I'm just back from a limb-fitting service that owns its arms and lends them to people returning to warehouse, kitchen and site work. When a wearer hands one back, the hand is checked and goes out again on another person's socket. They want a multi-grip myoelectric left hand on a below-elbow socket, 300 a year, with each socket made to its wearer.

**Grip.** At any opening it needs 50 N in power grip, 25 N in tripod and 20 N in key grip. The hand moves itself from one grip to another and can point with the index alone. Fingers shut within 1.2 s. If power fails, it keeps hold.

**Abuse.** It must carry a 16 kg bag on one hooked finger, 6 kg on an extended fingertip, and 90 kg of body weight on the knuckles. Fingers get knocked from behind and thumbs from the side. If somebody overloads a finger, the damage must stay small, and a clinic technician must be able to change one finger with hand tools.

**Size.** The palm is at most 95 mm wide without the thumb, with at most 210 mm from wrist joint to middle fingertip. The hand weighs at most 700 g and the whole arm 1.15 kg. Their wearers' limbs end at least 135 mm short of the wrist joint. No shoulder strap.

**Wrist.** The other hand turns it all the way round, and it stays put against 1.2 N m. The wearer takes the hand off without tools, but never by accident.

**Fits with.** Two of their electrodes, 27 x 18 x 9.5 mm, 6 to 8.4 V, on a 7.4 V supply. One charge lasts an eight-hour shift with 500 grips.

**Surroundings.** Sweat, rain, flour and building dust, but no immersion. Whatever touches skin washes clean and meets ISO 10993.

We are a small orthopaedic-device firm with a machine shop and regular suppliers of forgings, castings, composites, mouldings, printed parts, sheet work, springs, gears, heat treatment, coatings and electronics.

The designer's answer:

**What a lent hand has to survive**

The grip forces are modest. What sizes this hand is load that arrives from outside while the motors are off. I want each finger's tip coupled to its base, so that one motor curls both. If the tip segment turns about 2.1 times as far as the link, 6 kg on an extended tip acts on an effective lever of 35 + 2.1 x 27.5 = 93 mm. That is 59 N x 93 mm = 5.5 N m at the knuckle, several times what gripping needs.

Pointing with the index rules out one motor pulling all the fingers through a balance. A shared drive for the other three would make it hard to change one finger, so each gets its own motor. The thumb needs two, because key and tripod grips want it in different places. That makes six.

**Getting a drive behind each knuckle**

A 12 mm gearmotor is 37 mm long before it drives anything, and the link is only 35 mm between its joints. The motors therefore go in the palm, one behind each knuckle, at 19.5 mm pitch. The palm comes out 82.5 mm wide.

A worm and wheel at the knuckle is the obvious drive. At a radius of about 5 mm, though, 5.5 N m puts over 1,000 N on one small tooth. With module 0.6 and 5 mm width that is more than 1,000 MPa, and bronze fails. A screw spreads the same force over about four turns of thread or more. I take a 4 mm square thread of 1 mm lead, which pushes a bronze nut, two links and a 5.2 mm crank. A 7 mm crank would ease the forces, but its eye would sweep 8.7 mm and break through the knuckle's 8.3 mm front.

The motor gives 7 mN m at its current limit. Through 35:1 at 80%, and a screw at 33%, the nut pushes about 410 N. With 80% through pins and bushes, 410 N x 5.2 mm gives 1.7 N m in mid-curl, 82% of that open and 68% shut. A screw below 50% efficiency can't be driven backwards, so it also holds the grip when power fails.

The 6 kg load puts an estimated 1,350 N on the nut at the worst curl. A thrust ball bearing of 6 x 12 x 4.5 mm, rated 1,580 N static, takes it. Above that something must give, and it should be small. The two push links are brass with a waist of 2.3 x 1 mm, and yield at 2 x 2.3 x 325 = 1,495 N, before bearing, screw and crank.

A knock from behind folds the finger. If the crank were fixed to the axle, that knock would go straight into the screw. So the crank turns freely on the axle and pushes a cross pin in the closing direction only. A return spring opens the finger. The price is that a finger opens with spring force, not motor force.

For the coupling, a cord would slacken when the tip is pushed the other way. A rigid rod crossing the link works both ways: 3 mm spring steel, with 100 degrees at the middle joint for 90 at the base. The rod also carries the ribbed pad that a bag handle hangs on. With 157 N at 14 mm along its 34 mm it bends at about 220 MPa.

**A thumb with two movements**

Flexion uses the same motor, nut and thread, built into an aluminium frame inside the thumb. The bearing there is smaller, 830 N static, so the brass links are slimmer and yield at 745 N. On a 7.6 mm crank the drive gives 2.5 N m at best and 2.05 N m fully open.

Rotation swings the whole thumb 80 degrees. A second screw and crank would put the thumb's axis 31 mm in front of a motor that lies across the palm. A worm on a 19-tooth wheel needs only 14 mm, and it locks itself too. Blows from the side would break its teeth, so the wheel is clamped by disc springs at 1,330 N between two friction faces. It slips at 1,330 x 0.1 x 4.5 mm x 2 = 1.2 N m when greasy and 1.8 N m when dry, above the drive's 0.98 N m. After a slip the thumb runs to an end stop and counts again.

**Wrist and socket**

A threaded wrist would let the movement that sets the hand also unscrew it. I use a bayonet: a hardened 32 mm stub turns in an acetal bush, with two dog-point screws and a button's pin running in its groove. The gates line up at one angle only, and there the button must also be pressed 2.2 mm. Six ball plungers drop into twelve holes. Without friction they hold 6 x 12 N x 1.08 x 20.5 mm = 1.6 N m.

The battery lies between wrist and limb. The inner socket's cup ends 120 mm from the wrist joint, inside the 135 mm available. Two ears spring over the elbow, so no strap is needed.

**Making 300 a year**

Sockets differ every time, so both shells are sintered nylon from the wearer's scan, and the inner one gets a skin-safe lacquer. The hand's covers are sintered as well: screw wells and undercuts come free, and 300 sets don't justify large moulds. The chassis and knuckles are milled from 7075, with the bores of each drive cut in one set-up. The fingertip cores are printed in aluminium, since no cutter reaches their hollow or the way of the sensor's leads, and their pin holes are reamed. The 1,200 finger links have scooped sides and a deep channel, which suits investment casting in 420 steel, hardened after the pivot holes are cut. Axles, screws and bushes are turned. Rods and push links are laser-cut and reamed. Rubber pads, boots and the thumb's silicone gaiter are pressed in moulds.

**Wiring, building and repair**

Each motor brings eight wires to a board lying under the finger motors. Fingertip sensor leads follow the coupling rod through the knuckle's boot. A four-pole slip ring, rated 5 A, passes supply and both electrode signals through the wrist at any angle. A touch key on the back of the hand changes the grip. A stalled motor draws 0.95 A, so the processor tightens two digits at a time and stays within the 3 A fuse.

Each finger is built complete on its knuckle, then held on the chassis by two M2.5 screws. To change one, the technician removes the thumb shell, gaiter and covers, and unplugs the thumb's sensor and the back panel on the way. Then the finger's own two leads and two screws come undone.

**Check against the brief**

- **Power grip: met by calculation. Tripod grip: to be tested.** Fully open is worst. The tip turns 2.3 times as fast as the link there, so a finger gives 1.4 N m / 97 mm = 14.4 N: 58 N for four and 29 N for two. The thumb holds 27 N against them, which leaves tripod grip less than 10% in hand, and the friction in the drives is an estimate.
- **Key grip: met by calculation.** 2.05 N m / 77 mm = 27 N at the thumb's weakest angle.
- **Closing time: met by calculation.** The nut travels 7.4 mm at 7.9 mm/s, so 0.93 s. The thumb takes about 1 s.
- **Changing grips, pointing, holding without power:** met. Each finger has its own motor, and the screws at 33% and the worm at 30% can't be driven backwards.
- **16 kg on a hooked finger: met by calculation with the arm hanging.** The brass yields at an estimated 28 kg. With the forearm level, a bag on the little finger turns the wrist with 157 N x 32 mm = 5.0 N m, more than its detents hold, and can then slide off. The brief asks 1.2 N m there, and a bag held out so far also loads the elbow with 157 N x 0.36 m = 57 N m. This stays open: the wrist needs a lock for 5.0 N m, unless the service accepts heavy bags with the arm hanging only, which it has yet to be asked.
- **6 kg on a fingertip: to be tested.** The brass has only 10% in hand, and the bearing's rating needs its maker's confirmation. Fully open, the rod pushes with about 425 N on its pin, whose shorter seat in the tip then sees some 50 MPa. Nylon would be at about its yield there, so the tip's core is aluminium, which stands about 200. It is hollow as well: solid, it would add 0.069 N x 66 mm = 4.6 N mm to the 7 N mm or so that the return spring lifts with its 15. With 1.5 mm walls it adds about 2.5. Whether the finger still opens with the palm down is to be tested.
- **90 kg on the knuckles: to be tested.** The wrist bush's face sees 12 MPa on average and about 23 MPa on its loaded side, since the load lies 8 mm off the axis. Acetal stands that. The chassis is bored through by the thumb's drive, and I thicken it above and below there.
- **Small damage after an overload: to be tested.** The brass yields only 5% below the bearing's limit, so each batch must yield between 294 and 343 MPa.
- **Knocks: to be tested.** The clutch's slip torque depends on its grease. Dry, it puts up to 390 MPa on the roots of the wheel's teeth, and the bronze must be chosen to stand that.
- **Size:** met, at 82.5 mm of 95 and 182 mm of 210.
- **Mass:** estimated at 600 g for the hand and 1,000 g in all. To be weighed.
- **Limb length and electrodes:** met. The cup ends at 120 of the 135 mm, and the mounts take 27 x 18 mm electrodes on a pack that charges to 8.4 V.
- **Staying on without a strap:** to be tested on wearers, also with the 16 kg bag.
- **Wrist torque and release:** met by calculation. This bayonet doesn't fit the trade's usual quick-disconnect wrists, so these hands fit only our sockets, but all of those.
- **Shift: to be tested.** Electronics take 0.11 A x 8 h = 0.9 Ah, and 500 grips at 1.3 A for 2 s take 0.36 Ah, of the pack's 1.6 Ah. About 2.5 A s is left to tighten each grip. A pack aged to 80% leaves almost none, so the electronics must draw less or the pack must grow.
- **Dust and rain: to be tested.** Boots, gaiter and wrist seal keep dirt from the drives, but the return springs lie outside the boots. The covers have no gaskets, so against rain and sweat the boards need a coating, which isn't in the model yet.
- **ISO 10993:** to be tested on the lacquered socket and the rubber round the electrodes. The model still lacks the lacquer, which must close the nylon's pores; whether the socket then washes clean is to be tested too.
- **Changing one finger:** met, though the covers have to come off first.

design.py (build123d, millimetres) builds the pieces and their assembly, and ends with product, the parts list, where each made piece names the folder of its shop programs. Its other words: bodies: what moves as one, the first standing still; joins: how the copies of a body hold; joints: a tree, each at 0 in the pose drawn; stops: copies that meet at the end of a range; loops: pins that close a linkage; couples: gears, screws, belts and cables; followers: pushed along until they touch; springs: their two ends; order: each copy with the way it comes from, and how far; show: about six seconds of the product at work; stands: false if it is held, hung or bolted down; mounted: what a wall, door or bench holds; slings: cloth or cord fast to two bodies; yearly: how many are made in a year; spec: the ratings, loads, sizes and flows of such a product; drives: what moves each axis; tools: tool points with their payload; harnesses: wires and cables with their ends, holds and runs, cut to length. Part 1 of 4:

FILE: design.py
"""Multi-grip myoelectric left hand on a below-elbow socket."""
import math
from bisect import bisect
from functools import cache
from itertools import accumulate

from build123d import *

# Hand frame: origin in the wrist seam, X to the fingertips, Y to the little finger, Z out of the back of the hand.

WRIST_HEIGHT = 40.2
PITCH = {1.6: 0.35, 2: 0.4, 2.5: 0.45, 3: 0.5, 4: 0.7, 5: 0.8, 6: 1}

# Fingers, each in a frame on its base axle
FINGERS = ("index", "middle", "ring", "little")
KNUCKLES = ((110, -26.5, 7.5, -3), (110, -7, 7.5, 0), (108.5, 12.5, 7.5, 2), (106, 32, 6.5, 4))  # x, y, z, splay
CURL = (18, 93, 93, 93)
OPEN, SHUT = 8, 98
LINK_L, ROD_L, LEVER, LEVER_ANGLE = 35, 34, 7.7, 151
ROD_PIVOT = (-6.2, -5.8)
ROD_T, ROD_EYE_R, ROD_END_R, BUSH_D = 3, 2.6, 3.3, 3.5
LEAD_SLIT, BOOT_LEAD = 1.2, (-14, 2.6, -8.1)  # slits in the ribbed pad and the boot hold the sensor's leads
BOOT_FRONT, BOOT_TOP, BOOT_WEB = -11.5, 1.4, 0.85
TAIL, TAIL_R, TAIL_ANGLE, HOOK_L = 3.8, 1.3, 120, 5.75  # spring eye on the rod, and the long hook in it
TAIL_T, TAIL_ROOT, TAIL_HOLE_D = 1, 2.3, 1.2  # the tail is thinned from its root on, so that the round hook swivels in it
AXLE_D, AXLE_HEAD_D, PIN_D, PIN_HEAD_D, HEAD_H = 4, 6.2, 2, 3.8, 1
HEAD_SQUARE, AXLE_SQUARE, DOG_D, DOG_L, ANCHOR_D, ROD_PIN_L = 4.2, 3, 2, 6.8, 1.5, 10
DOG_SLOT, DOG_HOLE = DOG_D + 0.1, DOG_D - 0.01  # a light press fit, which doesn't crack the hardened axle
BEARING_SEAT, BEARING_W, FLANGE_D, FLANGE_W = 5.5, 2.4, 9, 0.6  # the flanged bronze bushes
PLAY, PRESS = 0.03, 0.02
DOME_R, DOME_TIP, DOME_START, DOME_END, NOSE_R, BOSS_R = 7, 5.3, -10, 2, 4.8, 3.4
DOME_LINE = (0.5, 0.12, 20)  # the fine line where the dome starts: radius, depth, angle of its ends; it stops where the cutter's shank would rub
NOSE_HALF, BOSS_HALF, SLOT_HALF = 5.9, 7.5, 4.05
KNUCKLE_FOOT, KNUCKLE_BACK, SLOT_BACK, SLOT_R = -9, -31.6, -20.6, 2.6
SWELL_R, SWELL_X, SWELL_FOOT = 7.5, (-27.5, -24.5), 2  # under the covers the knuckle swells round the thread of the bearing's retainer
KNUCKLE_SCREWS, KNUCKLE_TAP = ((-25, -5), (-25, 5)), 7.6
SPRING_ANCHOR, GROOVE_HALF, GROOVE_STEPS = (-36.15, -6.3), 2.95, ((-37.9, -2.25), (-28, -1.55), (-23.2, -1))  # the spring's blind groove: end and roof of each step
HEEL_END, HEEL_HALF, HEEL_TOP = -38.8, 4.3, -1.6  # the knuckle's heel under the motor
BRIDGE_X, BRIDGE_Z, INSERT_SCREW_Z = (4, 5.6), (-1.8, 0.9), -0.4
CHEEK_IN, CHEEK_OUT, FORK_IN, FORK_OUT = 6.6, 8.5, 5.5, 7.5
HEAD_SINK, PIN_SINK = 0.3, 0.7
STOP = OPEN - 0.5  # here the link's roof meets the dome; at any other curl the drive carries the finger's load
INSERT_NOSE, INSERT_NOSE_R = (0.7, 6.2), 3.4
BUSH_SEAT = FORK_IN - 3.1  # shoulder that the middle joint's bushes stand on
TIP_ROWS = ((-11, -5.4, 5.4, -1, 8.2), (-6, -6.2, 6.2, -2.8, 8.8), (0, -6.6, 6.6, -3.6, 9.2), (12, -6.8, 6.8, -2.2, 9.6),
            (24, -6.8, 6.8, -3.6, 8.8), (32, -6.6, 6.6, -3.8, 7))  # x, y0, y1, z0, z1
TIP_L, TIP_PAD_Z, SENSOR_X = 37, -0.4, 27.5
TIP_WALL, TIP_HOLLOW = 1.5, (8, 32, 1.6)  # the core's hollow: from, to, its floor over the sensor

# Linear drive of fingers and thumb, in a frame on the screw's axis over the pivot
CRANK_R, CRANK_LEAD, CRANK_HUB_R, CRANK_PIN_L = 5.2, 130, 3.1, 7.8
CRANK_NOTCH, CRANK_NOTCH_R = (3.55, -2.3), 1.1  # it clears the knuckle's bridge when the finger is shut
SCREW_Z, SCREW_D, SCREW_LEAD, SCREW_TIP = 5, 4, 1, -6.5
SCREW_ROOT, SCREW_GAP, SCREW_RELIEF, NUT_BORE, NUT_ROOT, NUT_GAP = 3, 0.54, 0.8, 3.1, 4.1, 0.5  # square thread: diameters, and widths of its grooves
COLLAR_RISE, COLLAR_L, COLLAR_ROOM, END_PLAY, SHOULDER_R = 1.4, 0.8, 10, 0.15, 2.7
# 6 kg on a fingertip put 1130 N on its nut as the index lies, and 1350 N at most. The fuse links yield at 1490 N, and the thrust bearing takes 1580 N.
# The thumb's links yield at 745 N, and its bearing takes 830 N.
FUSE_L, FUSE_T, FUSE_R, FUSE_NUT_R, FUSE_WAIST, THUMB_FUSE_WAIST, TRUNNION_D = 13, 1, 1.7, 1.95, 2.3, 1.15, 2.5
NUT_D, NUT_HALF, NUT_FLAT, ROOF = 6.5, 2.9, 2.9, 2.95  # the nut's flat slides on the roof, which takes the side push of the fuse links
THRUST_X, FINGER_THRUST, THUMB_THRUST, WORM_BEARING_D, WORM_BEARING_W = -24, (6, 12, 4.5), (5, 10, 4), 9, 4  # thrust bearings F6-12M and F5-10M: bore, outside, width
SEAT_END = THRUST_X + COLLAR_L + END_PLAY + FLANGE_W
MOTOR_FRONT, MOTOR_D, MOTOR_L, MOTOR_NOSE_D, MOTOR_NOSE_L, MOTOR_NOSE_PITCH, MOTOR_HEX = -31, 12, 37, 11, 3, 0.5, 2
MOTOR_TAP = MOTOR_NOSE_L + 0.7
RETAINER_D, RETAINER_PITCH, RETAINER_L, RETAINER_NOSE, RETAINER_SLOT = 13, 0.5, 3.2, (12.35, 0.8), (1.5, 0.6)  # nose: diameter, length; slots: width, depth
RETAINER_X, THRUST_SEAT = THRUST_X - FINGER_THRUST[2], (FINGER_THRUST[1] + 0.05, THRUST_X + 0.25)  # seat: diameter, end
RETAINER_TAP = RETAINER_X - KNUCKLE_BACK - 1.5 * RETAINER_PITCH
SETBACK = MOTOR_FRONT - RETAINER_X + RETAINER_L  # a finger's motor seats on the retainer

# Thumb, in a frame on its flexion pivot: X to its tip, Z out of its back
THUMB_AXIS, THUMB_SWING, THUMB_ARM, THUMB_CRANK, THUMB_LEAD, THUMB_SCREW_Z = (42, -17, -13), 111, 25, 7.6, 96, 8
THUMB_TURN, THUMB_OPEN, THUMB_SHUT = 80, -35, 25
CARRIER_X, CARRIER_R, CARRIER_PIN_D, CARRIER_PIN_L, LUG_W = (-8, 5.5), 4.5, 3, 30, 4
HORNS, HORN_L, HORN_HALF, HORN_STOP = ((-5.4, -2, 1), (-4, -1, -1)), 8, 1.8, (-17.6, -6)  # from, to, side: they meet the chassis 1.5 degrees past each end of the rotation
MODULE, WHEEL_TEETH, WHEEL_SHIFT, WHEEL_W, WORM_PITCH_D, WORM_HALF, WORM_NECK, BACKLASH = 0.6, 19, 0.5, 5, 6.5, 4, -23.1, 0.025
WORM_SHOULDER, WORM_BUSH_D, WORM_BUSH_BORE, WORM_BUSH_L, WORM_FLANGE_D, WORM_FLANGE_W = 0.4, 5, 3, 4, 8, 1.5
CLUTCH_D, CLUTCH_PILOT, CLUTCH_THREAD, CLUTCH_PITCH, CLUTCH_RELIEF = 6, 2.5, 5, 0.5, (4.3, 1.1)
CLUTCH_HEAD, CLUTCH_FLANGE, CLUTCH_FLATS, SET_SCREW_D, SET_SCREW_AT = 3.8, 0.8, 9, 2, 2.1
CLUTCH_FACE, WHEEL_RECESS = (7.5, 10.4), 0.2  # the rings that rub lie inside the roots of the wheel's teeth
DISC_D, DISC_BORE, DISC_T, DISC_CONE, SHIM_D, SHIM_T = 12.5, 6.2, 0.7, 0.075, 12, 0.5  # DIN 2093 A 12.5, pressed by three quarters of its cone; DIN 988
WASHER_T, WASHER_BORE, TONGUE_W, TONGUE_END, TONGUE_PLAY, TONGUE_SINK, NOTCH_Z = 1.5, 6.1, 2.5, 9.4, 0.08, 1.8, 7.5
DISC_PAIR = 2 * DISC_T + DISC_CONE
HUB_END = CARRIER_X[1] - WASHER_T - 2 * DISC_PAIR - SHIM_T
FRAME_TOP, FRAME_SIDE, FRAME_NECK, FRAME_ROOF, SHELL_SCREW = 16.5, -8.6, 21, 5, (29, 13)
TUBE_D, TUBE_BORE, TUBE_END = 14.4, 12.4, 50  # the frame's tube carries the shell, clear of the motor
SHELL_BORE, PRINT_PLAY = 14.5, 0.35  # the shell is bored for the tube; what stays as sintered has the play of a printed fit
SHELL_LAND = (-2.5, 2.35, -2.2, 0.6)  # milled with the bore, where the screw draws the shell on the frame: x and z from the screw
LAMP_BOARD, LAMP_SCREWS, LAMP_TAP = (9, 46, 4.5), ((25.5, -2.8), (25.5, 2.8)), 2.8  # from, to, half width
THUMB_FACET = Plane((77, -3, 3), x_dir=(0.66, 0, 0.72), z_dir=(-0.72, -0.2, 0.66)).location  # the flat that meets the fingertips; Z into the thumb
THUMB_SKIN = 1.8
THUMB_SENSOR = THUMB_FACET * Pos(0, 0, THUMB_SKIN)
THUMB_ROWS = ((27, -11, 14, -2.5, 24), (45, -11, 12.4, -2.5, 21.4), (60, -10.4, 10.6, -1.5, 20), (70, -10, 9.2, -2, 17.2), (78, -10.2, 2.4, -2, 12.4))
THUMB_L = 81.3
LIGHT_X, LIGHT_L, LIGHT_W, LIGHT_TURN = 37.5, 12, 3, -22
GAITER_WALL, GAITER_COLLAR, GAITER_BARB = 0.8, 1.4, ((-2.2, 1.5), (-0.9, 1), (-0.8, 1.3), (0.5, 1.3))  # the barb on the thumb's shell: x, depth under its skin
GAITER_FOLDS = (((26.5, -14.3), (-29.5, -8.5), 1.2, 17.8, 36), ((20.5, -11.7), (-21.5, -2), 0.8, 13.4, 35), ((26.5, -9.4), (-18.5, 8), 1.8, 17.4, 27),
                ((20.5, -7), (-8, 12.8), 1.2, 11.8, 24), ((25.5, -5.2), (2, 21.2), 2, 14.8, 15), ((22.5, -2.6), (15, 23), 1.4, 12.4, 7))  # crests and valleys: web and heel (x, z), y, half width, roll
GAITER_LIP, GAITER_BORE, GAITER_RING, GAITER_RING_T, GAITER_RING_GAP = (1.1, 1.9), 1.6, (0.4, 0.6), 0.8, 6  # lip and ring: how far past the opening's edge, how far behind the cover

# Palm: x, y0, y1, z0, z1, widest z, fullness above and below, half span of the ridges, depth between them, skew
PALM_ROWS = ((0, -26, 26, -26, 26, 0, 2, 2, 15, 0, 0), (10, -29, 28, -26, 25.5, 0, 2.1, 2.3, 17, 0, 0), (28, -35, 33.5, -25.5, 25.4, 1, 2.5, 2.8, 21, 0, 0.02),
             (48, -38.5, 40.5, -24.5, 25.4, 3, 3, 3.2, 25, 0.5, 0.06), (68, -39.5, 43, -20.5, 24.8, 5, 3.5, 3.8, 27.2, 1.3, 0.1), (83.5, -39, 42.8, -18, 23.8, 7, 4, 4.4, 28.2, 3.2, 0.13))
SURROUND_ROWS = (PALM_ROWS[-1], (87.5, -38.4, 42.2, -17, 24, 8, 4.2, 4, 28.4, 4.8, 0.12), (92.5, -37, 41, -13, 22.6, 9, 4.6, 3.8, 28.6, 5.8, 0.1),
                 (96.5, -34.6, 39.4, -6, 20.4, 10, 5.6, 5, 28.6, 6.2, 0.09))
COVER_WALL, COVER_SEAM_Z, SURROUND_SEAM_Z = 1.6, -8, 2.5
THENAR = Pos(42.5, -21.2, -15.8) * Rot(153, 0, 0)  # the flat that the gaiter stands on
THENAR_A, THENAR_B = 25.5, 15.5
PANEL, PANEL_A, PANEL_B, PANEL_RISE, PANEL_SEAT, PANEL_WALL = Pos(53, 1.5, 24.4) * Rot(0, 1.5, 0), 27.4, 12.2, 4, -0.7, 1.3
PANEL_SKIRT = ((0.6, 0.7, -0.1), (1.3, 1.7, -1.6), (2.2, 3, -2.9))  # the cover's blend up to the panel: past its half axes, z
CREASE_END, CREASE_SLANT, CREASE_RISE = 32, 0.55, 0.7  # the soft creases from the wrist to the panel's tail
PANEL_BOARD, PANEL_BOARD_Z = (24.5, 9.8, 0.8), -1.4  # half axes and thickness
KEY_X, KEY_D = 18.5, 7
PALM_PAD, PALM_PAD_Z = (75.5, 82.5, -20, 8), -17.4  # x0, x1, y0, y1

# Chassis
FOOT_X, DECK_X, DECK_Z, SPINE_Z, KEEL_Y, KEEL_Z = (4, 12), 67.5, (-1.5, 3), 2.5, (-11, 1), -9.5
FOOT_HALF, KEEL_END, CHASSIS_TAP = 13, 80, 5.4
FRONT_Z = -5.5  # underside of the deck that carries the knuckles
MOTOR_FACE, SADDLE_HALF, SADDLE_Z = -3, 8.7, -16.5  # the saddle under the rotation drive and the crown over it take the keel's load round its bores
CROWN = (45, 56, -10, MOTOR_FACE, 5)  # x0, x1, y0, y1, top; it stands in a window of the board
BACK_POSTS = ((74, -15.8), (71.5, 20.4), (8.5, -15.5), (8.5, 15.5))
PALM_POSTS = ((23, -4, KEEL_Z), (66.5, -5, KEEL_Z), (33, 15, DECK_Z[0]))
SURROUND_POSTS = ((89.5, -16.3, FRONT_Z), (87, 21.2, FRONT_Z))
BOARD_SCREWS, BOARD_REST, BOARD_T = ((33, 21), (63, -7), (34, -22)), (22, -7), 1
BOARD_OUTLINE = ((13, -21), (28, -26.5), (66.5, -26.5), (66.5, 30), (38, 30), (13, 21))
BOARD_WINDOW = ((CROWN[0] - 0.5, CROWN[2] - 0.5), (CROWN[1] + 0.5, CROWN[2] - 0.5), (CROWN[1] + 0.5, CROWN[3] + 0.5), (CROWN[0] - 0.5, CROWN[3] + 0.5))
MOTOR_NETS = [[f"M{n}A", f"M{n}A", f"M{n}B", f"M{n}B", "GND", "+3V3", f"ENC{n}A", f"ENC{n}B"] for n in range(1, 7)]
WRIST_NETS, PANEL_NETS, LAMP_NETS = ["VBAT", "GND", "OPEN", "CLOSE"], ["+3V3", "GND", "SCL", "SDA", "BUTTON", "BUZZ", "GND"], ["LAMP", "GND", "TOUCH5"]
SOCKETS = {  # of the main board: place, turn, on its underside, nets
    "J1": ((16.4, 4.5), 90, False, WRIST_NETS),
    **{f"J{n + 2}": ((26.5, -17.5 + 12 * n), 90, False, MOTOR_NETS[n]) for n in range(4)},
    "J6": ((21.5, -17.5), 0, True, [*MOTOR_NETS[4], *LAMP_NETS]),
    "J7": ((24, 16), 90, True, MOTOR_NETS[5]),
    "J8": ((17, -9), 90, False, PANEL_NETS),
    **{f"J{n + 9}": ((63.2, y), 90, True, [f"TOUCH{n + 1}", "GND"]) for n, y in enumerate((-22.8, -16.5, 6.3, 12.3))},
}

# Wrist
STUB_D, STUB_BORE, STUB_END, STUB_FLOOR, WRIST_FLANGE_D, WRIST_GAP = 32, 25, -27, 0.5, 45, 0.1
STUB_RIM, STUB_WAIST, SEAL_GROOVE, SEAL_CORD = (17, 2.2), (28, -13, -6), (29.7, -3.4, -1.4), 1.5  # rim: radius, x; grooves: diameter, from, to
WRIST_SCREWS = ((-9, -2), (9, -2), (0, -9))
WRIST_BUSH_D, WRIST_BUSH_L, RING_D, RING_END, COAX_D = 35, 18, 46.4, -31, 10
LOCK_D, LOCK_X, LOCK_TURNS, LOCK_SEAT, LOCK_GROOVE = 5, -22, (-13, 205), 22.6, (27.4, 5)
LOCK_HEAD, LOCK_THREAD, LOCK_DOG_D, LOCK_L, LOCK_KEY, LOCK_RELIEF = (7.6, 5), 5.5, 3.9, 8.5, (3, 2), (3.8, 1.3)  # its dog point stays 0.4 off the groove's floor
RELEASE_TURN, GATE_W = 180, 5  # turned thumb down, a quarter turn past palm up or palm down, the hand pulls off while the button is held
BUTTON_TURN, BUTTON_D, BUTTON_HUB_D, BUTTON_WELL_D, BUTTON_STROKE = 77, 7.6, 4.6, 8, 2.2
BUTTON_FLOOR, BUTTON_CAP, BUTTON_TOP, BUTTON_TAP = 20.3, 25.6, 28.4, 4  # radii from the wrist's axis; depth of its thread
BUTTON_SPRING = (6, 0.5)  # outside, wire: 3 N at rest, 6 N pressed
LATCH_D, LATCH_THREAD, LATCH_THREAD_L, LATCH_FOOT_D, LATCH_FOOT = 2.5, 2, 3.2, 4.8, (14.1, 16.1)
LATCH_GATE = (2.8, 14.3, 6.4)  # a T slot: gap between its lips, radius under them, width there
BAND_SCREW, BAND_SEAT = (-6, -22), 24.8
DETENT_R, DETENT_HOLES, DETENT_HOLE_D, DETENT_TURNS, BALL_D, PLUNGER_D, PLUNGER_L = 20.5, 12, 2.2, range(30, 360, 60), 3, 4, 11  # greased, a click takes 1.95 N m

# Forearm: x, y0, y1, z0, z1
WRIST_D, BAND_L = 52, 12
FOREARM_ROWS = ((-266, -52, 42, -40.2, 48), (-242, -48, 42, -40.2, 46.5), (-215, -46, 42, -40, 45.5), (-185, -44.5, 42, -39.5, 44.5), (-145, -42, 40, -38.5, 41),
                (-110, -38, 37, -37, 37), (-80, -34, 34, -34, 33), (-55, -30, 30, -30.5, 29.5), (-32, -27, 27, -27, 27), (-BAND_L, -26.5, 26.5, -26.5, 26.5))
FOREARM_WALL = 2.6
PORT_AT, PORT_TURN, PORT_D, PORT_NECK = (-91, 37), 69, 24, 16  # x and radius, angle from the back of the hand
RIM_X, RIM_TURNS = -197, (38, 158, 278)
RIM_PAD_D, RIM_SINK, RIM_GRIP, RIM_INSERT_L, RIM_HOLE_L = 11, 1, 2, 4, 5  # the inserts' holes are blind, and leave the skin's side whole
BRIM_FRONT = ((-50, -254), (-28, -248), (-6, -226), (12, -215), (28, -222), (38, -252), (55, -263))  # z, x
BRIM_BACK = ((-22, -272), (-10, -250), (6, -232), (26, -216), (50, -210))  # y, x
LINER_WALL, LINER_GAP = 2.4, 0.5
LINER_ROLL = ((1.6, 0), (3.2, -0.1), (4.4, 0.7), (4.1, 2), (2.2, 2.5))  # round the rolled brim: past the shell's edge, in from the socket's outside
LINER_DRAW = ((-266, 7), (-250, 8.5), (-232, 0.6), (-216, 0.6), (RIM_X, 4.6), (-166, 9), (-142, 13), (-128, 18), (-120, 27))  # x, how far the inner socket stands off the shell
ELECTRODE, ELECTRODE_X = (27, 18, 9.5), -153
MOUNT_WALL, MOUNT_FREE, MOUNT_FLANGE, MOUNT_Z = 1, 2.2, 4.6, 4.8
BATTERY, BATTERY_AT, BATTERY_ROOM, BATTERY_FOAM, CRADLE_WALL = (56, 32, 15), (-80, 0, -13.5), 3.6, 5, 1.5  # the foam leaves the cells room to swell
CRADLE_TOP, BRANCH_FUSE = BATTERY[2] / 2 + BATTERY_ROOM + CRADLE_WALL, (8.5, 8, 4)


def polar(r, degrees, about=(0, 0)):
    return about[0] + r * math.cos(math.radians(degrees)), about[1] + r * math.sin(math.radians(degrees))


def heading(a, b):
    return math.degrees(math.atan2(b[1] - a[1], b[0] - a[0]))


def side(point, degrees=0, y=0):
    """A place in a finger's plane: (x, z), turned from X toward Z."""
    return Pos(point[0], y, point[1]) * Rot(0, -degrees, 0)


ALONG_X, ALONG_Y, DOWN = Rot(0, 90, 0), Rot(-90, 0, 0), Rot(180, 0, 0)
ROUND = Plane.YZ.location  # for what is turned about X: its X, Y, Z become Y, Z, X
ON_BASE = (Align.CENTER, Align.CENTER, Align.MIN)


def round_x(d, x0, x1, y=0, z=0):
    return Solid.make_cylinder(d / 2, x1 - x0, Plane((x0, y, z), x_dir=(0, 0.6, 0.8), z_dir=(1, 0, 0)))


def round_y(d, y0, y1, at=(0, 0)):
    return Solid.make_cylinder(d / 2, abs(y1 - y0), Plane((at[0], min(y0, y1), at[1]), z_dir=(0, 1, 0)))


def round_z(d, z0, z1, at=(0, 0)):
    return Solid.make_cylinder(d / 2, z1 - z0, Plane((*at, z0)))


def block(x0, x1, y0, y1, z0, z1):
    return Solid.make_box(x1 - x0, abs(y1 - y0), z1 - z0, Plane((x0, min(y0, y1), z0)))


def tapped(d, depth):
    """A blind metric thread from z = 0 down, with the drilled hole that runs on under it."""
    return round_z(d, -depth, 0.5) + round_z(d - PITCH[d], -depth - 1.6 * PITCH[d], 0)


def across(sketch, y0, y1):
    """A side view (x, z) drawn out from y0 to y1."""
    return [Solid.extrude(Plane.XZ.offset(-y0) * face, (0, y1 - y0, 0)) for face in sketch.sketch_local.faces()]


def cut(*tools):
    add(list(tools), mode=Mode.SUBTRACT)


def between(rows, x):
    """The row at x, on curves through the given rows that never overshoot them."""
    steps = [b[0] - a[0] for a, b in zip(rows, rows[1:])]
    rates = [[(v - u) / h for u, v in zip(a, b)] for a, b, h in zip(rows, rows[1:], steps)]
    slopes = [rates[0], *([2 * p * q / (p + q) if p * q > 0 else 0 for p, q in zip(a, b)] for a, b in zip(rates, rates[1:])), rates[-1]]
    k = min(max(bisect([r[0] for r in rows], x) - 1, 0), len(steps) - 1)
    t, h = (x - rows[k][0]) / steps[k], steps[k]
    return [(1 + 2 * t) * (1 - t) ** 2 * a + t * (1 - t) ** 2 * h * p + t * t * (3 - 2 * t) * b + t * t * (t - 1) * h * q for a, b, p, q in zip(rows[k], rows[k + 1], slopes[k], slopes[k + 1])]


def even(rows, count, x0=None, x1=None):
    x0, x1 = rows[0][0] if x0 is None else x0, rows[-1][0] if x1 is None else x1
    return [between(rows, x0 + (x1 - x0) * i / (count - 1)) for i in range(count)]


def loop(points):
    return Wire([Edge.make_spline([Vector(p) for p in points], periodic=True, parameters=list(range(len(points) + 1)))])


def oval(x, y0, y1, z0, z1, n=2.0, wall=0.0, count=16):
    """Points round a section across X; n is 2 for an ellipse and more for a fuller one."""
    points = []
    for k in range(count):
        c, s = polar(1, 360 * (k + 0.5) / count - 45)
        r = (abs(c) ** n + abs(s) ** n) ** (-1 / n)
        points.append((x, (y0 + y1) / 2 + ((y1 - y0) / 2 - wall) * r * c, (z0 + z1) / 2 + ((z1 - z0) / 2 - wall) * r * s))
    return points


def digit(rows, length, n, count=14):
    """A finger or thumb through its rows, closed by a dome that ends at length."""
    x, y0, y1, z0, z1 = rows[-1]
    before = between(rows, x - 1)
    sections = even(rows, count)
    for angle in (24, 45, 63, 78):
        shrink, out = polar(1, angle)
        run = (length - x) * out
        y0, y1, z0, z1 = (v + (v - u) * run for u, v in zip(before[1:], rows[-1][1:]))
        y, z = (y0 + y1) / 2, (z0 + z1) / 2
        sections.append((x + run, y + (y0 - y) * shrink, y + (y1 - y) * shrink, z + (z0 - z) * shrink, z + (z1 - z) * shrink))
    return Solid.make_loft([loop(oval(*row, n)) for row in sections])


def spaced(points, count):
    """So many points at even steps along a fine outline, from its start."""
    run = [0, *accumulate(math.dist(a, b) for a, b in zip(points, points[1:]))]
    spots = [(bisect(run, s := run[-1] * k / count) - 1, s) for k in range(count)]
    return [tuple(u + (v - u) * (s - run[i]) / (run[i + 1] - run[i]) for u, v in zip(points[i], points[i + 1])) for i, s in spots]


def palm_section(row, wall=0.0, shift=0.0):
    """The palm's outline: a full oval whose back has a ridge over each finger drive."""
    x, y0, y1, z0, z1, mid, above, below, span, depth, skew = row
    y, half = (y0 + y1) / 2, (y1 - y0) / 2 - wall

    def rim(degrees):
        c, s = polar(1, degrees)
        n, high = (above, z1 - wall - mid) if s > 0 else (below, mid - z0 - wall)
        r = (abs(c) ** n + abs(s) ** n) ** (-1 / n)
        return half * r * c, mid + high * r * s

    crown = lambda u: (1 - abs(u / half) ** above) ** (1 / above)
    corner = heading((0, 0), (span / half, crown(span)))
    back = [(u := span * (1 - k / 9), mid + (z1 - wall - mid) * crown(u) - depth * (0, 0.14, 0.62, 1, 0.62, 0.14)[k % 6]) for k in range(18)]
    back = [(u, z + CREASE_RISE * min(x / 9, 1) * min(max((CREASE_SLANT * (CREASE_END - x) - abs(u)) / 3, 0), 1)) for u, z in back]
    rest = spaced([rim(180 - corner + (180 + 2 * corner) * k / 300) for k in range(301)], 30)
    return loop([(x + shift - skew * u, y + u, z) for u, z in rest[20:] + back + rest[:20]])


@cache
def palm_body(wall=0.0):
    rows = even(PALM_ROWS, 10)
    past = [-0.5, *[0] * 8, 0.5] if wall else [0] * 10
    return Solid.make_loft([palm_section(row, wall, shift) for row, shift in zip(rows, past)])


@cache
def forearm_body(wall=0.0, x0=None, x1=None):
    """The forearm, with the raised pad round its charge port; with wall, the room inside it."""
    fade = lambda v, flat, edge: 0.5 + 0.5 * math.cos(math.pi * min(max((abs(v) - flat) / edge, 0), 1))
    sections = []
    for row in even(FOREARM_ROWS, 20 if wall else 36, x0, x1):
        points = []
        for x, y, z in oval(*row, 2, wall, 16 if wall else 32):
            rise = 0 if wall else 3.6 * fade(x - PORT_AT[0], 21, 12) * fade(math.degrees(math.atan2(-y, z)) - PORT_TURN - 4, 26, 20) / math.hypot(y, z)
            points.append((x, y * (1 + rise), z * (1 + rise)))
        sections.append(loop(points))
    return Solid.make_loft(sections)


# ---------------------------------------------------------------- fingers

def motor_thread(z, core_end):
    """Deeper than the motor's nose, so that the motor seats on its shoulder."""
    return round_x(MOTOR_NOSE_D, MOTOR_FRONT - 0.1, MOTOR_FRONT + MOTOR_TAP, z=z), round_x(MOTOR_NOSE_D - MOTOR_NOSE_PITCH, MOTOR_FRONT, core_end, z=z)


def finger_seat():
    """The bores of a finger's drive: thread and ledge of the retainer, seat of the thrust bearing, room for the collar, seat of the screw's bush."""
    steps = ((RETAINER_D, KNUCKLE_BACK + RETAINER_TAP), (RETAINER_D - RETAINER_PITCH, RETAINER_X), THRUST_SEAT, (COLLAR_ROOM, SEAT_END), (BEARING_SEAT, SLOT_BACK + 1))
    return [round_x(d, KNUCKLE_BACK - 0.1, end, z=SCREW_Z) for d, end in steps]


def thumb_seat():
    """The bores of the thumb's drive: thread of the motor's nose, room for the thrust bearing, seat of the screw's bush."""
    return *motor_thread(THUMB_SCREW_Z, SEAT_END), round_x(BEARING_SEAT, MOTOR_FRONT, SLOT_BACK + 1, z=THUMB_SCREW_Z)


def milled_slot(x0, x1, half, z0, z1):
    """A slot along X with the corners that an end mill leaves."""
    with BuildSketch(Plane.XY.offset(z0)) as plan:
        with Locations(((x0 + x1) / 2, 0)):
            RectangleRounded(x1 - x0, 2 * half, SLOT_R)
    return Solid.extrude(plan.sketch.face(), (0, 0, z1 - z0))


def make_knuckle():
    window_top, (line_r, line_depth, line_angle) = CRANK_R + FUSE_R + 0.2, DOME_LINE
    with BuildSketch() as dome:
        with BuildLine():
            Polyline((DOME_START, DOME_R), (SWELL_X[1], DOME_R), (SWELL_X[0], SWELL_R), (KNUCKLE_BACK, SWELL_R), (KNUCKLE_BACK, 0), (DOME_END, 0), (DOME_END, DOME_TIP))
            TangentArc((DOME_START, DOME_R), (DOME_END, DOME_TIP), tangent=(1, 0))
        make_face()
    with BuildSketch() as plan:
        add(dome.sketch)
        mirror(about=Plane.XZ)
    with BuildSketch() as line:
        with Locations((DOME_START + 1, DOME_R + line_r - line_depth)):
            Circle(line_r)
    with BuildSketch() as flank:
        Polygon((KNUCKLE_BACK, KNUCKLE_FOOT), (ROD_PIVOT[0], KNUCKLE_FOOT), (ROD_PIVOT[0], -5), (0, -NOSE_R), (0, SCREW_Z), (KNUCKLE_BACK, SCREW_Z), align=None)
    with BuildSketch() as nose:
        Circle(NOSE_R)
        Polygon((0, -NOSE_R), (3.4, -3.4), (BRIDGE_X[1], BRIDGE_Z[0]), (BRIDGE_X[1], BRIDGE_Z[1]), (DOME_END, SCREW_Z), (0, SCREW_Z), align=None)
        make_hull()
    with BuildPart() as knuckle:
        screw_axis = Axis((0, 0, SCREW_Z), (1, 0, 0))
        revolve(Pos(0, 0, SCREW_Z) * Rot(-90, 0, 0) * dome.sketch, screw_axis)
        revolve(Pos(0, 0, SCREW_Z) * Rot(line_angle, 0, 0) * line.sketch, screw_axis, 180 - 2 * line_angle, mode=Mode.SUBTRACT)
        add(across(flank, -9, 9)[0] & Solid.extrude(Pos(0, 0, -12) * plan.face(), (0, 0, 20)))
        add([*across(nose, -NOSE_HALF, NOSE_HALF), block(HEEL_END, KNUCKLE_BACK, -HEEL_HALF, HEEL_HALF, KNUCKLE_FOOT, HEEL_TOP)])
        for s in (-1, 1):
            cut(round_y(2 * NOSE_R + 0.5, s * NOSE_HALF, s * 9), block(HEEL_END, SWELL_X[1], s * DOME_R, s * 9, -12, SWELL_FOOT))
        add(round_y(2 * BOSS_R, -BOSS_HALF, BOSS_HALF, ROD_PIVOT))
        cut(milled_slot(SLOT_BACK, -4.5, SLOT_HALF, -12, SCREW_Z + ROOF))
        cut(block(-12, BRIDGE_X[0], -SLOT_HALF, SLOT_HALF, -12, window_top), block(0, 9, -SLOT_HALF, SLOT_HALF, BRIDGE_Z[1], window_top), block(0, 9, -SLOT_HALF, SLOT_HALF, -12, BRIDGE_Z[0]))
        cut(*[milled_slot(x, SLOT_BACK + 5, GROOVE_HALF, -12, roof) for x, roof in GROOVE_STEPS])
        cut(*finger_seat())
        cut(round_y(BEARING_SEAT, -9, 9), round_y(PIN_D, -9, 9, ROD_PIVOT), round_y(ANCHOR_D, -9, 9, SPRING_ANCHOR), round_x(1.6, 0, 9, z=INSERT_SCREW_Z))
        cut(round_y(PIN_HEAD_D + 0.2, -9, PIN_SINK - BOSS_HALF, ROD_PIVOT))
        cut(*[Pos(*at, KNUCKLE_FOOT) * DOWN * tapped(2.5, KNUCKLE_TAP) for at in KNUCKLE_SCREWS])
    return knuckle.part


def boot_flank():
    """The boot's side view: a plug in the knuckle's slot, and a web that reaches on to the axle."""
    with BuildSketch() as flank:
        web = ((-7, BOOT_TOP), (-CRANK_HUB_R - 0.1, 0.4), (-AXLE_D / 2 - 0.1, 0.4))
        Polygon((BOOT_FRONT, BOOT_TOP - BOOT_WEB), *[(x, z - BOOT_WEB) for x, z in web], *web[::-1], (SLOT_BACK, BOOT_TOP), (SLOT_BACK, KNUCKLE_FOOT), (BOOT_FRONT, KNUCKLE_FOOT), align=None)
    return flank


def boot_tunnel():
    with BuildSketch(Plane.YZ.offset(BOOT_FRONT)) as mouth:
        with Locations((0, BOOT_TOP - BOOT_WEB - 4.3)):
            SlotOverall(8.6, 2 * GROOVE_HALF, rotation=90)
    return Solid.extrude(mouth.sketch.face(), (-20, 0, 0))


def make_knuckle_boot():
    """It shuts the drive and the palm off from the gripping side; only the spring lies outside it."""
    x, y, z = BOOT_LEAD
    with BuildPart() as boot:
        add(across(boot_flank(), -SLOT_HALF, SLOT_HALF))
        add(milled_slot(SLOT_BACK, 5, SLOT_HALF, -12, 5), mode=Mode.INTERSECT)
        cut(boot_tunnel(), block(-CRANK_HUB_R - 0.1, 0, -NUT_HALF - 0.1, NUT_HALF + 0.1, -2, 2))
        cut(round_x(LEAD_SLIT, x - 4, BOOT_FRONT, y, z), block(x - 4, BOOT_FRONT, y - 0.3, y + 0.3, -12, z), block(x - 4, x - 1, y - LEAD_SLIT / 2, y + LEAD_SLIT / 2, -12, z))
    return boot.part


def link_section(x, half, shoulder, crown, top, r):
    """A channel's outline across the link: upright cheeks, a slope each side and a flat roof."""
    with BuildSketch(Plane.YZ.offset(x)) as outline:
        Polygon((-half, -8), (half, -8), (half, shoulder), (crown, top), (-crown, top), (-half, shoulder), align=None)
        fillet(outline.vertices().filter_by(lambda v: v.Y > 0), r)
    return outline.sketch.face().outer_wire()


@cache
def link_outside():
    rear = lambda z: ((DOME_END - z * math.sin(math.radians(STOP))) / math.cos(math.radians(STOP)), z)
    with BuildSketch() as flank:
        with BuildLine():
            heel = CenterArc((0, 0), NOSE_R - 0.1, 100, 220)
            Spline(heel @ 1, (7, -0.2), (14, 1.6), (23, -0.4), (LINK_L - 0.5, -2.8))
            ThreePointArc((LINK_L - 0.5, -2.8), (LINK_L + 2.8, -0.6), (LINK_L + 1.3, 2.55))
            Line((LINK_L + 1.3, 2.55), (25.5, 6.4))
            Spline((25.5, 6.4), (23.4, 8.2), (22.6, 12))
            Polyline((22.6, 12), rear(12), rear(5.6), heel @ 0)
        make_face()
    with BuildPart() as link:
        add(Solid.make_loft([link_section(*s, 3) for s in ((-6, CHEEK_OUT, 5.6, 4.8, 10.4), (2, CHEEK_OUT, 5.6, 4.8, 10.4), (11, 8.2, 4.4, 3.8, 10.2), (20, 7.6, 4.8, 4, 10.1), (29, FORK_OUT, 6, 4.8, 10.2), (39, FORK_OUT, 6, 4.8, 10.2))]))
        add(across(flank, -10, 10), mode=Mode.INTERSECT)
        with BuildSketch(mode=Mode.PRIVATE) as scoop:
            Ellipse(14, 7)
            split(bisect_by=Plane.XZ)
        spoon = Solid.revolve(scoop.sketch.face(), 360, Axis.X)
        cut(*[Pos(12.6, s * 10.3, 10.8) * Rot(0, -3, -s * 4.5) * Rot(-90, 0, 0) * spoon for s in (-1, 1)])
    return link.part


@cache
def link_channel():
    with BuildPart() as channel:
        add(Solid.make_loft([link_section(*s, 1) for s in ((-7, CHEEK_IN, 5.1, 3.9, 8.6), (4, CHEEK_IN, 5.1, 3.9, 8.6), (8.5, 5.4, 3, 2, 8.2), (17, 5.2, 3, 2, 8.2), (22, FORK_IN, 5.4, 3.4, 8.6), (40, FORK_IN, 5.4, 3.4, 8.6))], ruled=True))
        add(block(24.2, 41, -FORK_IN, FORK_IN, -9, 13))
        with Locations(side((0, 0), STOP) * side(INSERT_NOSE) * Rot(90, 0, -90)):
            Sphere(INSERT_NOSE_R + 0.2)
    return channel.part


def make_proximal_link():
    with BuildPart() as link:
        add(link_outside())
        cut(link_channel())
        cut(*[block(-a / 2, a / 2, 0, y, -a / 2, a / 2) for a, y in ((HEAD_SQUARE, -10), (AXLE_SQUARE, 10))], round_y(PIN_D, -10, 10, (LINK_L, 0)))
        for s in (-1, 1):
            cut(round_y(AXLE_HEAD_D + 0.3, s * (CHEEK_OUT - HEAD_SINK), s * 10))
        cut(round_y(PIN_HEAD_D + 0.2, -10, PIN_SINK - FORK_OUT, (LINK_L, 0)))
    return link.part


def make_knuckle_insert():
    with BuildSketch() as barrel:
        with BuildLine():
            Polyline((6.5, -5.1), (0, -5.1), (0, 5.1), (6.5, 5.1))
            Spline((6.5, 5.1), (7.9, 3.9), (8.25, 2), (8.3, 0), (8.25, -2), (7.9, -3.9), (6.5, -5.1))
        make_face()
    with BuildSketch() as seat:
        Polygon((-10, -10), (10, -10), (10, -2.6), (BRIDGE_X[1], -2.4), (BRIDGE_X[1], BRIDGE_Z[1] + 0.2), (DOME_END + 0.1, SCREW_Z + 0.2), (DOME_END + 0.1, 12), (-10, 12), align=None)
    with BuildPart() as insert:
        revolve(Rot(0, 180, 0) * barrel.sketch, Axis.Y)
        with Locations(side(INSERT_NOSE) * Rot(90, 0, 180)):
            Sphere(INSERT_NOSE_R)
        cut(*across(seat, -6, 6))
        cut(round_y(2 * (CRANK_R + FUSE_R) + 0.3, -SLOT_HALF - 0.05, SLOT_HALF + 0.05) & block(0, 5.85, -6, 6, BRIDGE_Z[1] + 1.2, 9))
        cut(round_y(2 * FUSE_R + 0.4, -SLOT_HALF - 0.05, SLOT_HALF + 0.05, polar(CRANK_R, CRANK_LEAD - SHUT)))
        cut(round_x(1.8, 0, 9, z=INSERT_SCREW_Z), round_x(3.4, BRIDGE_X[1] + 0.9, 9, z=INSERT_SCREW_Z))
    return insert.part


@cache
def tip_body():
    return digit(TIP_ROWS, TIP_L, 2.5)


def tip_pad_side():
    """All that is rubber on an outer segment: its underside and its very tip."""
    with BuildSketch() as rubber:
        Polygon((10, -20), (55, -20), (55, 24), (38, 24), (34, TIP_PAD_Z), (18, TIP_PAD_Z), align=None)
        fillet(rubber.vertices().filter_by(lambda v: abs(v.Y - TIP_PAD_Z) < 0.01), 3)
    return across(rubber, -20, 20)[0]


def make_finger_core():
    rod_pin = polar(LEVER, LEVER_ANGLE)
    with BuildSketch() as flank:
        with Locations(rod_pin):
            Circle(3.7)
        with Locations((-6.5, 5.6)):
            Circle(3.7)
        Circle(3.2)
        Polygon((10, -6), (45, -6), (45, 12), (5, 12), align=None)
        make_hull()
    with BuildSketch() as slot:
        Polygon((-12, -6), (-1.5, -6), (-1.5, 5), (-5, 7.4), (-5, 12), (-12, 12), align=None)
        Circle(2.8, mode=Mode.SUBTRACT)
    with BuildSketch() as wire_room:
        Polygon((-12, -6), (-1.5, -6), (3, 3), (3, 5.6), (-12, 5.6), align=None)
        Circle(2.8, mode=Mode.SUBTRACT)
    with BuildSketch() as fork_room:
        Circle(3.4)
        Polygon(polar(3.4, 50), (-12, 12), (-12, -8), (6, -8), polar(3.4, 15), align=None)
    with BuildPart() as core:
        add(tip_body())
        add(across(flank, -9, 9), mode=Mode.INTERSECT)
        cut(tip_pad_side())
        cut(*across(slot, -ROD_T / 2 - 0.2, ROD_T / 2 + 0.2))
        cut(*across(wire_room, 0, 3.2))
        for s in (-1, 1):
            cut(*across(fork_room, s * (FORK_IN - 0.25), s * 9))
        cut(round_y(PIN_D + 0.5, -9, 9), *[round_y(BUSH_D - PLAY, s * BUSH_SEAT, s * 9) for s in (-1, 1)], round_y(PIN_D - 0.01, -9, 9, rod_pin))  # a solid pin, tight here and free in the rod
        cut(round_x(2, 0, 14, 2.1, 4.3), *[block(x, SENSOR_X - 3, -2, 3.4, z, 5.6) for x, z in ((11, TIP_PAD_Z), (17.8, -3))])  # way of the sensor's leads
        cut(round_z(8, TIP_PAD_Z - 1, TIP_PAD_Z + 0.3, (SENSOR_X, 0)))
        x0, x1, floor = TIP_HOLLOW
        inner = [(x, y0 + TIP_WALL, y1 - TIP_WALL, z0 + TIP_WALL, z1 - TIP_WALL) for x, y0, y1, z0, z1 in TIP_ROWS]
        cut(digit(inner, TIP_L - TIP_WALL, 2.5) & block(x0, x1, -9, 9, floor, 12))  # it opens into the way of the leads, where the powder runs out
    return core.part


def make_finger_pad():
    with BuildPart() as pad:
        add(tip_body())
        add(tip_pad_side(), mode=Mode.INTERSECT)
    return pad.part


def rod_outline():
    with BuildSketch() as outline:
        Polygon((0, -2.4), (8, -2.7), (23, -0.8), (ROD_L, -1.9), (ROD_L, ROD_END_R), (25, 3), (8, 0.7), (0, 1), align=None)
        Circle(ROD_EYE_R)
        with Locations((ROD_L + 0.3, 0.7)):
            RectangleRounded(7, 2 * (ROD_END_R - 0.7), 2.4)
        with Locations(polar(TAIL / 2, TAIL_ANGLE)):
            SlotCenterToCenter(TAIL, 2 * TAIL_R, rotation=TAIL_ANGLE)
    return outline


def make_coupling_rod():
    with BuildPart() as rod:
        add(across(rod_outline(), -ROD_T / 2, ROD_T / 2))
        cut(round_y(BUSH_D, -2, 2), round_y(PIN_D + PLAY, -2, 2, (ROD_L, 0)), round_y(TAIL_HOLE_D, -2, 2, polar(TAIL, TAIL_ANGLE)))
        cut(*[side((0, 0), TAIL_ANGLE) * block(TAIL_ROOT, 6, s * TAIL_T / 2, s * ROD_T, -2, 2) for s in (-1, 1)])
    return rod.part


def make_ribbed_pad():
    with BuildSketch() as flank:
        with BuildLine():
            Polyline((21.5, -2), (21.5, 1.6), (9, 0), (6.5, -2.4))
            Spline((6.5, -2.4), (8.5, -6.8), (14, -7.4), (19, -5.6), (21.5, -2))
        make_face()
    with BuildSketch() as recess:
        with Locations((14.3, -2.4)):
            Ellipse(5.8, 1.7, rotation=4)
    with BuildPart() as pad:
        add(across(flank, -4.8, 4.8))
        fillet(pad.edges().filter_by(GeomType.BSPLINE), 1.4)
        for x in (8.6, 11, 13.4, 15.8):
            cut(side((x, -5), -12) * block(0, 0.9, -6, 6, -5, 0))
        cut(*across(recess, -6, -4.4), *across(recess, 4.4, 6))
        cut(*across(rod_outline(), -ROD_T / 2, ROD_T / 2), block(0, 30, -ROD_T / 2, ROD_T / 2, -1, 5))
        cut(block(0, 30, ROD_T / 2, ROD_T / 2 + LEAD_SLIT, -2.1, 5))  # grips the sensor's leads
    return pad.part


def turned(points):
    """A round piece about Z from its (radius, z) corners."""
    return Solid.revolve(Face(Wire.make_polygon([(r, 0, z) for r, z in points])), 360, Axis.Z)


def domed_head(d):
    return [(d / 2, 0), (d / 2, 0.5), (d / 2 - 0.7, HEAD_H), (0, HEAD_H)]


def hexagon(flats, z0, z1):
    return Solid.extrude(Face(Wire.make_polygon([(*polar(flats / math.sqrt(3), 60 * k), z0) for k in range(6)])), (0, 0, z1 - z0))


def lobes(points, flats):
    """The outline of a hexalobular socket."""
    corners = [polar((points if k % 4 == 0 else flats if k % 4 == 2 else (points + flats) / 2) / 2, 15 * k) for k in range(-1, 24)]
    return Wire([Edge.make_three_point_arc(*corners[k:k + 3]) for k in range(0, 24, 2)])


AXLE_SEAT = CHEEK_OUT - HEAD_SINK
AXLE_L, SLOT_W, SLOT_Z = 2 * AXLE_SEAT, 1, 0.45  # the cap seats on the axle's end, and doesn't pinch the link
SQUARE_L = AXLE_SEAT - CHEEK_IN
AXLE_PROFILE = [(0, -AXLE_L), (1.35, -AXLE_L), (AXLE_D / 2, 0.4 - AXLE_L), (AXLE_D / 2, 0), *domed_head(AXLE_HEAD_D)]
CAP_L, CAP_RELIEF = 3.8, 1.1
CAP_PROFILE = [(0, -CAP_L), (0.6, -CAP_L), (0.8, 0.2 - CAP_L), (0.8, -CAP_RELIEF), (0.6, -CAP_RELIEF), (0.6, 0), *domed_head(AXLE_HEAD_D)]
PIVOT_L, PIVOT_THREAD, PIVOT_KEY = 2 * FORK_OUT - PIN_SINK, FORK_OUT - FORK_IN, (1.75, 1.27)  # the bushes turn on its plain shank; socket ISO 10664 no. 6
PIVOT_TAP = PIVOT_THREAD - PITCH[PIN_D]
PIVOT_PROFILE = [(0, -PIVOT_L), (0.75, -PIVOT_L), (PIN_D / 2, 0.25 - PIVOT_L), (PIN_D / 2, 0), *domed_head(PIN_HEAD_D)]


def make_axle():
    """A square at each end turns both cheeks of the link. The head's slot lies along the dog pin's hole, and shows the fitter its turn."""
    half = (AXLE_SQUARE - PLAY) / 2
    with BuildPart() as axle:
        add(turned(AXLE_PROFILE))
        with BuildSketch():
            Rectangle(HEAD_SQUARE - PLAY, HEAD_SQUARE - PLAY, rotation=-CRANK_LEAD)
        extrude(amount=-SQUARE_L)
        cut(turned([(AXLE_D / 2 + 0.1, -SQUARE_L), (4, -SQUARE_L), (AXLE_HEAD_D / 2, 0.5 - SQUARE_L)]))  # lead-in
        cut(block(-3, 3, -3, 3, -20, SQUARE_L - AXLE_L) - Rot(0, 0, -CRANK_LEAD) * block(-half, half, -half, half, -21, 0))
        cut(block(-4, 4, -SLOT_W / 2, SLOT_W / 2, SLOT_Z, 2), Pos(0, 0, -AXLE_L) * DOWN * tapped(1.6, CAP_L + 0.5))
        cut(Pos(0, 0, -AXLE_SEAT) * round_x(DOG_HOLE, -3, 3))
    return axle.part


def make_axle_cap():
    with BuildPart() as cap:
        add(turned(CAP_PROFILE))
        cut(block(-4, 4, -SLOT_W / 2, SLOT_W / 2, SLOT_Z, 2))
    return cap.part


def make_pivot_screw():
    with BuildPart() as screw:
        add(turned(PIVOT_PROFILE))
        cut(Solid.extrude(Pos(0, 0, 0.2) * Face(lobes(*PIVOT_KEY)), (0, 0, 2)))
    return screw.part


def sleeve_profile(d, bore, length, edge=0.15):
    return [(bore / 2, 0), (d / 2 - edge, 0), (d / 2, edge), (d / 2, length - edge), (d / 2 - edge, length), (bore / 2, length)]


def sleeve(d, bore, length, edge=0.15):
    with BuildPart() as bush:
        add(turned(sleeve_profile(d, bore, length, edge)))
    return bush.part


ROD_BUSH = (BUSH_D + PRESS, PIN_D + PLAY, 2 * SLOT_HALF - 0.2, 0.1)


def make_rod_bush():
    return sleeve(*ROD_BUSH)


FLANGED_BUSH = [((AXLE_D + PLAY) / 2, 0), (BEARING_SEAT / 2 - 0.15, 0), ((BEARING_SEAT + PRESS) / 2, 0.2), ((BEARING_SEAT + PRESS) / 2, BEARING_W - FLANGE_W),
                (FLANGE_D / 2, BEARING_W - FLANGE_W), (FLANGE_D / 2, BEARING_W), ((AXLE_D + PLAY) / 2, BEARING_W)]


def make_flanged_bush():
    """Greased. Two carry a digit, with 25 MPa in a full grip and 90 when the fuse links yield; a third guides its screw."""
    with BuildPart() as bush:
        add(turned(FLANGED_BUSH))
    return bush.part

def make_crank():
    """Free on the axle. The hardened ends of its two slots push both ends of the axle's solid dog pin toward closing, with 130 MPa in a full grip and 580 when the fuse links yield; a knock folds the finger along the slots."""
    with BuildSketch() as flank:
        Circle(CRANK_HUB_R)
        with Locations((CRANK_R / 2, 0)):
            SlotCenterToCenter(CRANK_R, 2 * FUSE_R)
        fillet(flank.vertices().filter_by(lambda v: 1 < v.X < CRANK_HUB_R), 1.6)
        with Locations(CRANK_NOTCH):
            Circle(CRANK_NOTCH_R, mode=Mode.SUBTRACT)
    with BuildPart() as crank:
        add(across(flank, -NUT_HALF, NUT_HALF))
        cut(round_y(AXLE_D + PLAY, -4, 4), round_y(PIN_D + PLAY, -4, 4, (CRANK_R, 0)))
        for s in (-1, 1):
            with BuildSketch(Plane.YZ.offset(s * DOG_SLOT / 2)):
                with Locations((0, s * 2.05)):
                    SlotCenterToCenter(4, DOG_SLOT, rotation=90)
            extrude(amount=-s * 9, mode=Mode.SUBTRACT)
    return crank.part


def waisted_link(waist):
    with BuildSketch() as flank:
        with BuildLine():
            for s, x, r in ((-1, 0, FUSE_NUT_R), (1, FUSE_L, FUSE_R)):
                ThreePointArc((x, -r), (x + s * r, 0), (x, r))
                ThreePointArc((0, s * FUSE_NUT_R), (FUSE_L / 2, s * waist / 2), (FUSE_L, s * FUSE_R))
        make_face()
    with BuildPart() as link:
        add(across(flank, -FUSE_T / 2, FUSE_T / 2))
        cut(round_y(TRUNNION_D + PLAY, -1, 1), round_y(PIN_D + PLAY, -1, 1, (FUSE_L, 0)))
    return link.part


def make_fuse_link():
    """A pair yields before bearing, screw, crank and axle do: under 28 kg on a hooked finger, or 6.6 to 9 kg on its tip."""
    return waisted_link(FUSE_WAIST)


def make_thumb_fuse_link():
    """Slimmer, for the thumb's smaller bearing: a pair yields under 6 to 8 kg on the thumb's tip."""
    return waisted_link(THUMB_FUSE_WAIST)


NUT_END = [(0, 3.95), (TRUNNION_D / 2 - 0.15, 3.95), (TRUNNION_D / 2, 3.8), (TRUNNION_D / 2, NUT_HALF), (NUT_D / 2 - 0.2, NUT_HALF), (NUT_D / 2, NUT_HALF - 0.2)]
NUT_PROFILE = [(r, -z) for r, z in NUT_END] + NUT_END[::-1]
JOURNAL_END, HEX_DEPTH = MOTOR_FRONT + MOTOR_NOSE_L, 2.8
JOURNAL = [(0, JOURNAL_END), (1.75, JOURNAL_END), (1.99, JOURNAL_END + 0.3), (1.99, THRUST_X), (SHOULDER_R, THRUST_X)]
THREAD_END = SLOT_BACK + 0.1
GROOVE_START = THREAD_END + SCREW_RELIEF / 2
FINGER_SCREW, THUMB_SCREW = (FINGER_THRUST[0], JOURNAL_END - SETBACK), (THUMB_THRUST[0], JOURNAL_END)  # the bearing's bore, the screw's rear end


def screw_profile(bore, end):
    seat, collar = bore / 2 - 0.01, bore / 2 + COLLAR_RISE
    return [(0, end), (seat - 0.3, end), (seat, end + 0.3), (seat, THRUST_X), (collar, THRUST_X), (collar, THRUST_X + COLLAR_L),
            (SCREW_D / 2, THRUST_X + COLLAR_L), (SCREW_D / 2, SCREW_TIP - 0.7), (1.3, SCREW_TIP), (0, SCREW_TIP)]


def thread_turn(corners, lead):
    """One turn of a right-handed groove about Z, from the (radius, z) corners of its section."""
    return Solid.sweep(Face(Wire.make_polygon([(r, 0, z) for r, z in corners])), Wire([Edge.make_helix(lead, lead, corners[0][0])]), is_frenet=True)


def square_groove(d0, d1, width):
    return thread_turn([(d0 / 2, -width / 2), (d1 / 2, -width / 2), (d1 / 2, width / 2), (d0 / 2, width / 2)], SCREW_LEAD)


def make_drive_nut():
    turn = square_groove(NUT_BORE - 0.2, NUT_ROOT, NUT_GAP)
    with BuildPart() as nut:
        add(Rot(0, 0, 90) * turned(NUT_PROFILE))
        Box(10, 2 * NUT_FLAT, 10, mode=Mode.INTERSECT)
        cut(round_x(NUT_BORE, -4, 4))
        for k in range(-4, 4):
            cut(ROUND * Pos(0, 0, k * SCREW_LEAD) * turn)
    return nut.part


def collared_screw(bore, end):
    """Its collar bears on the thrust bearing when it grips, and on the flange of its bush when it pulls."""
    turn = square_groove(SCREW_ROOT, SCREW_D + 0.2, SCREW_GAP)
    with BuildPart() as screw:
        add(Rot(0, 0, 40) * turned(screw_profile(bore, end)))
        cut(Rot(0, 0, 40) * (round_z(SCREW_D + 1, THREAD_END, THREAD_END + SCREW_RELIEF) - round_z(SCREW_ROOT - 0.1, THRUST_X, 0)))
        for k in range(math.ceil((SCREW_TIP - THREAD_END) / SCREW_LEAD)):
            cut(Pos(0, 0, GROOVE_START + k * SCREW_LEAD) * turn)
        cut(hexagon(MOTOR_HEX + PLAY, end - 1, end + HEX_DEPTH))
    return screw.part


def make_lead_screw():
    return collared_screw(*FINGER_SCREW)


def make_thumb_lead_screw():
    return collared_screw(*THUMB_SCREW)


RETAINER_PROFILE = [(RETAINER_NOSE[0] / 2, 0), (RETAINER_NOSE[0] / 2, -RETAINER_NOSE[1]), (RETAINER_D / 2, -RETAINER_NOSE[1] - 0.2), (RETAINER_D / 2, -RETAINER_L)]


def make_bearing_retainer():
    """Screwed home on the knuckle's ledge with a two-pronged key, it takes the bearing's thrust and carries the motor."""
    width, depth = RETAINER_SLOT
    with BuildPart() as retainer:
        add(turned([(MOTOR_NOSE_D / 2, 0), *RETAINER_PROFILE, (MOTOR_NOSE_D / 2, -RETAINER_L)]))
        cut(block(-width / 2, width / 2, -RETAINER_D, RETAINER_D, -RETAINER_L, depth - RETAINER_L))
    return retainer.part


def coil(outer, wire, length):
    with BuildPart() as spring:
        Cylinder(outer / 2, length, align=ON_BASE)
        Cylinder(outer / 2 - wire, length, align=ON_BASE, mode=Mode.SUBTRACT)
    return spring.part


RETURN_SPRING, RETURN_FREE = (5.5, 0.8), 16.6  # outside, wire: 8.4 N and 15 N mm with the finger open, over one and a half times what its weight asks; 17 N, 54 N mm and 940 MPa in the hooks when shut


def hook_in_view(curl):
    return HOOK_L - TAIL_R - 0.1 if curl < 45 else 0


def spring_length(curl):
    return math.dist(SPRING_ANCHOR, tail_eye(curl)) - ANCHOR_D / 2 - HOOK_L + hook_in_view(curl)


def make_return_spring():
    return coil(*RETURN_SPRING, spring_length(CURL[1]))


def make_index_spring():
    return coil(*RETURN_SPRING, spring_length(CURL[0]))


# ---------------------------------------------------------------- thumb

THUMB_BASE = Pos(THUMB_AXIS) * Rot(THUMB_SWING, 0, 0)
THUMB = THUMB_BASE * Pos(0, 0, THUMB_ARM)
THUMB_PIN = polar(THUMB_CRANK, THUMB_LEAD)
LIGHT = Pos(LIGHT_X, 1, 9.5) * Rot(LIGHT_TURN, 0, 0) * Rot(0, 7, 0)
WORM_X, WORM_Z = THUMB_AXIS[0] + CARRIER_X[1] + WHEEL_W / 2, THUMB_AXIS[2] + (MODULE * (WHEEL_TEETH + 2 * WHEEL_SHIFT) + WORM_PITCH_D) / 2
WORM = Pos(WORM_X, MOTOR_FACE + MOTOR_FRONT, WORM_Z) * Rot(0, 0, -90)  # a drive's frame
WORM_MIDDLE = MOTOR_FRONT + MOTOR_FACE - THUMB_AXIS[1]
WORM_R, WORM_ROOT, WORM_LEAD = WORM_PITCH_D / 2 + MODULE, WORM_PITCH_D / 2 - 1.25 * MODULE, math.pi * MODULE
WORM_GAP = WORM_LEAD / 2 - 2.5 * MODULE * math.tan(math.radians(20)) + BACKLASH  # at the root
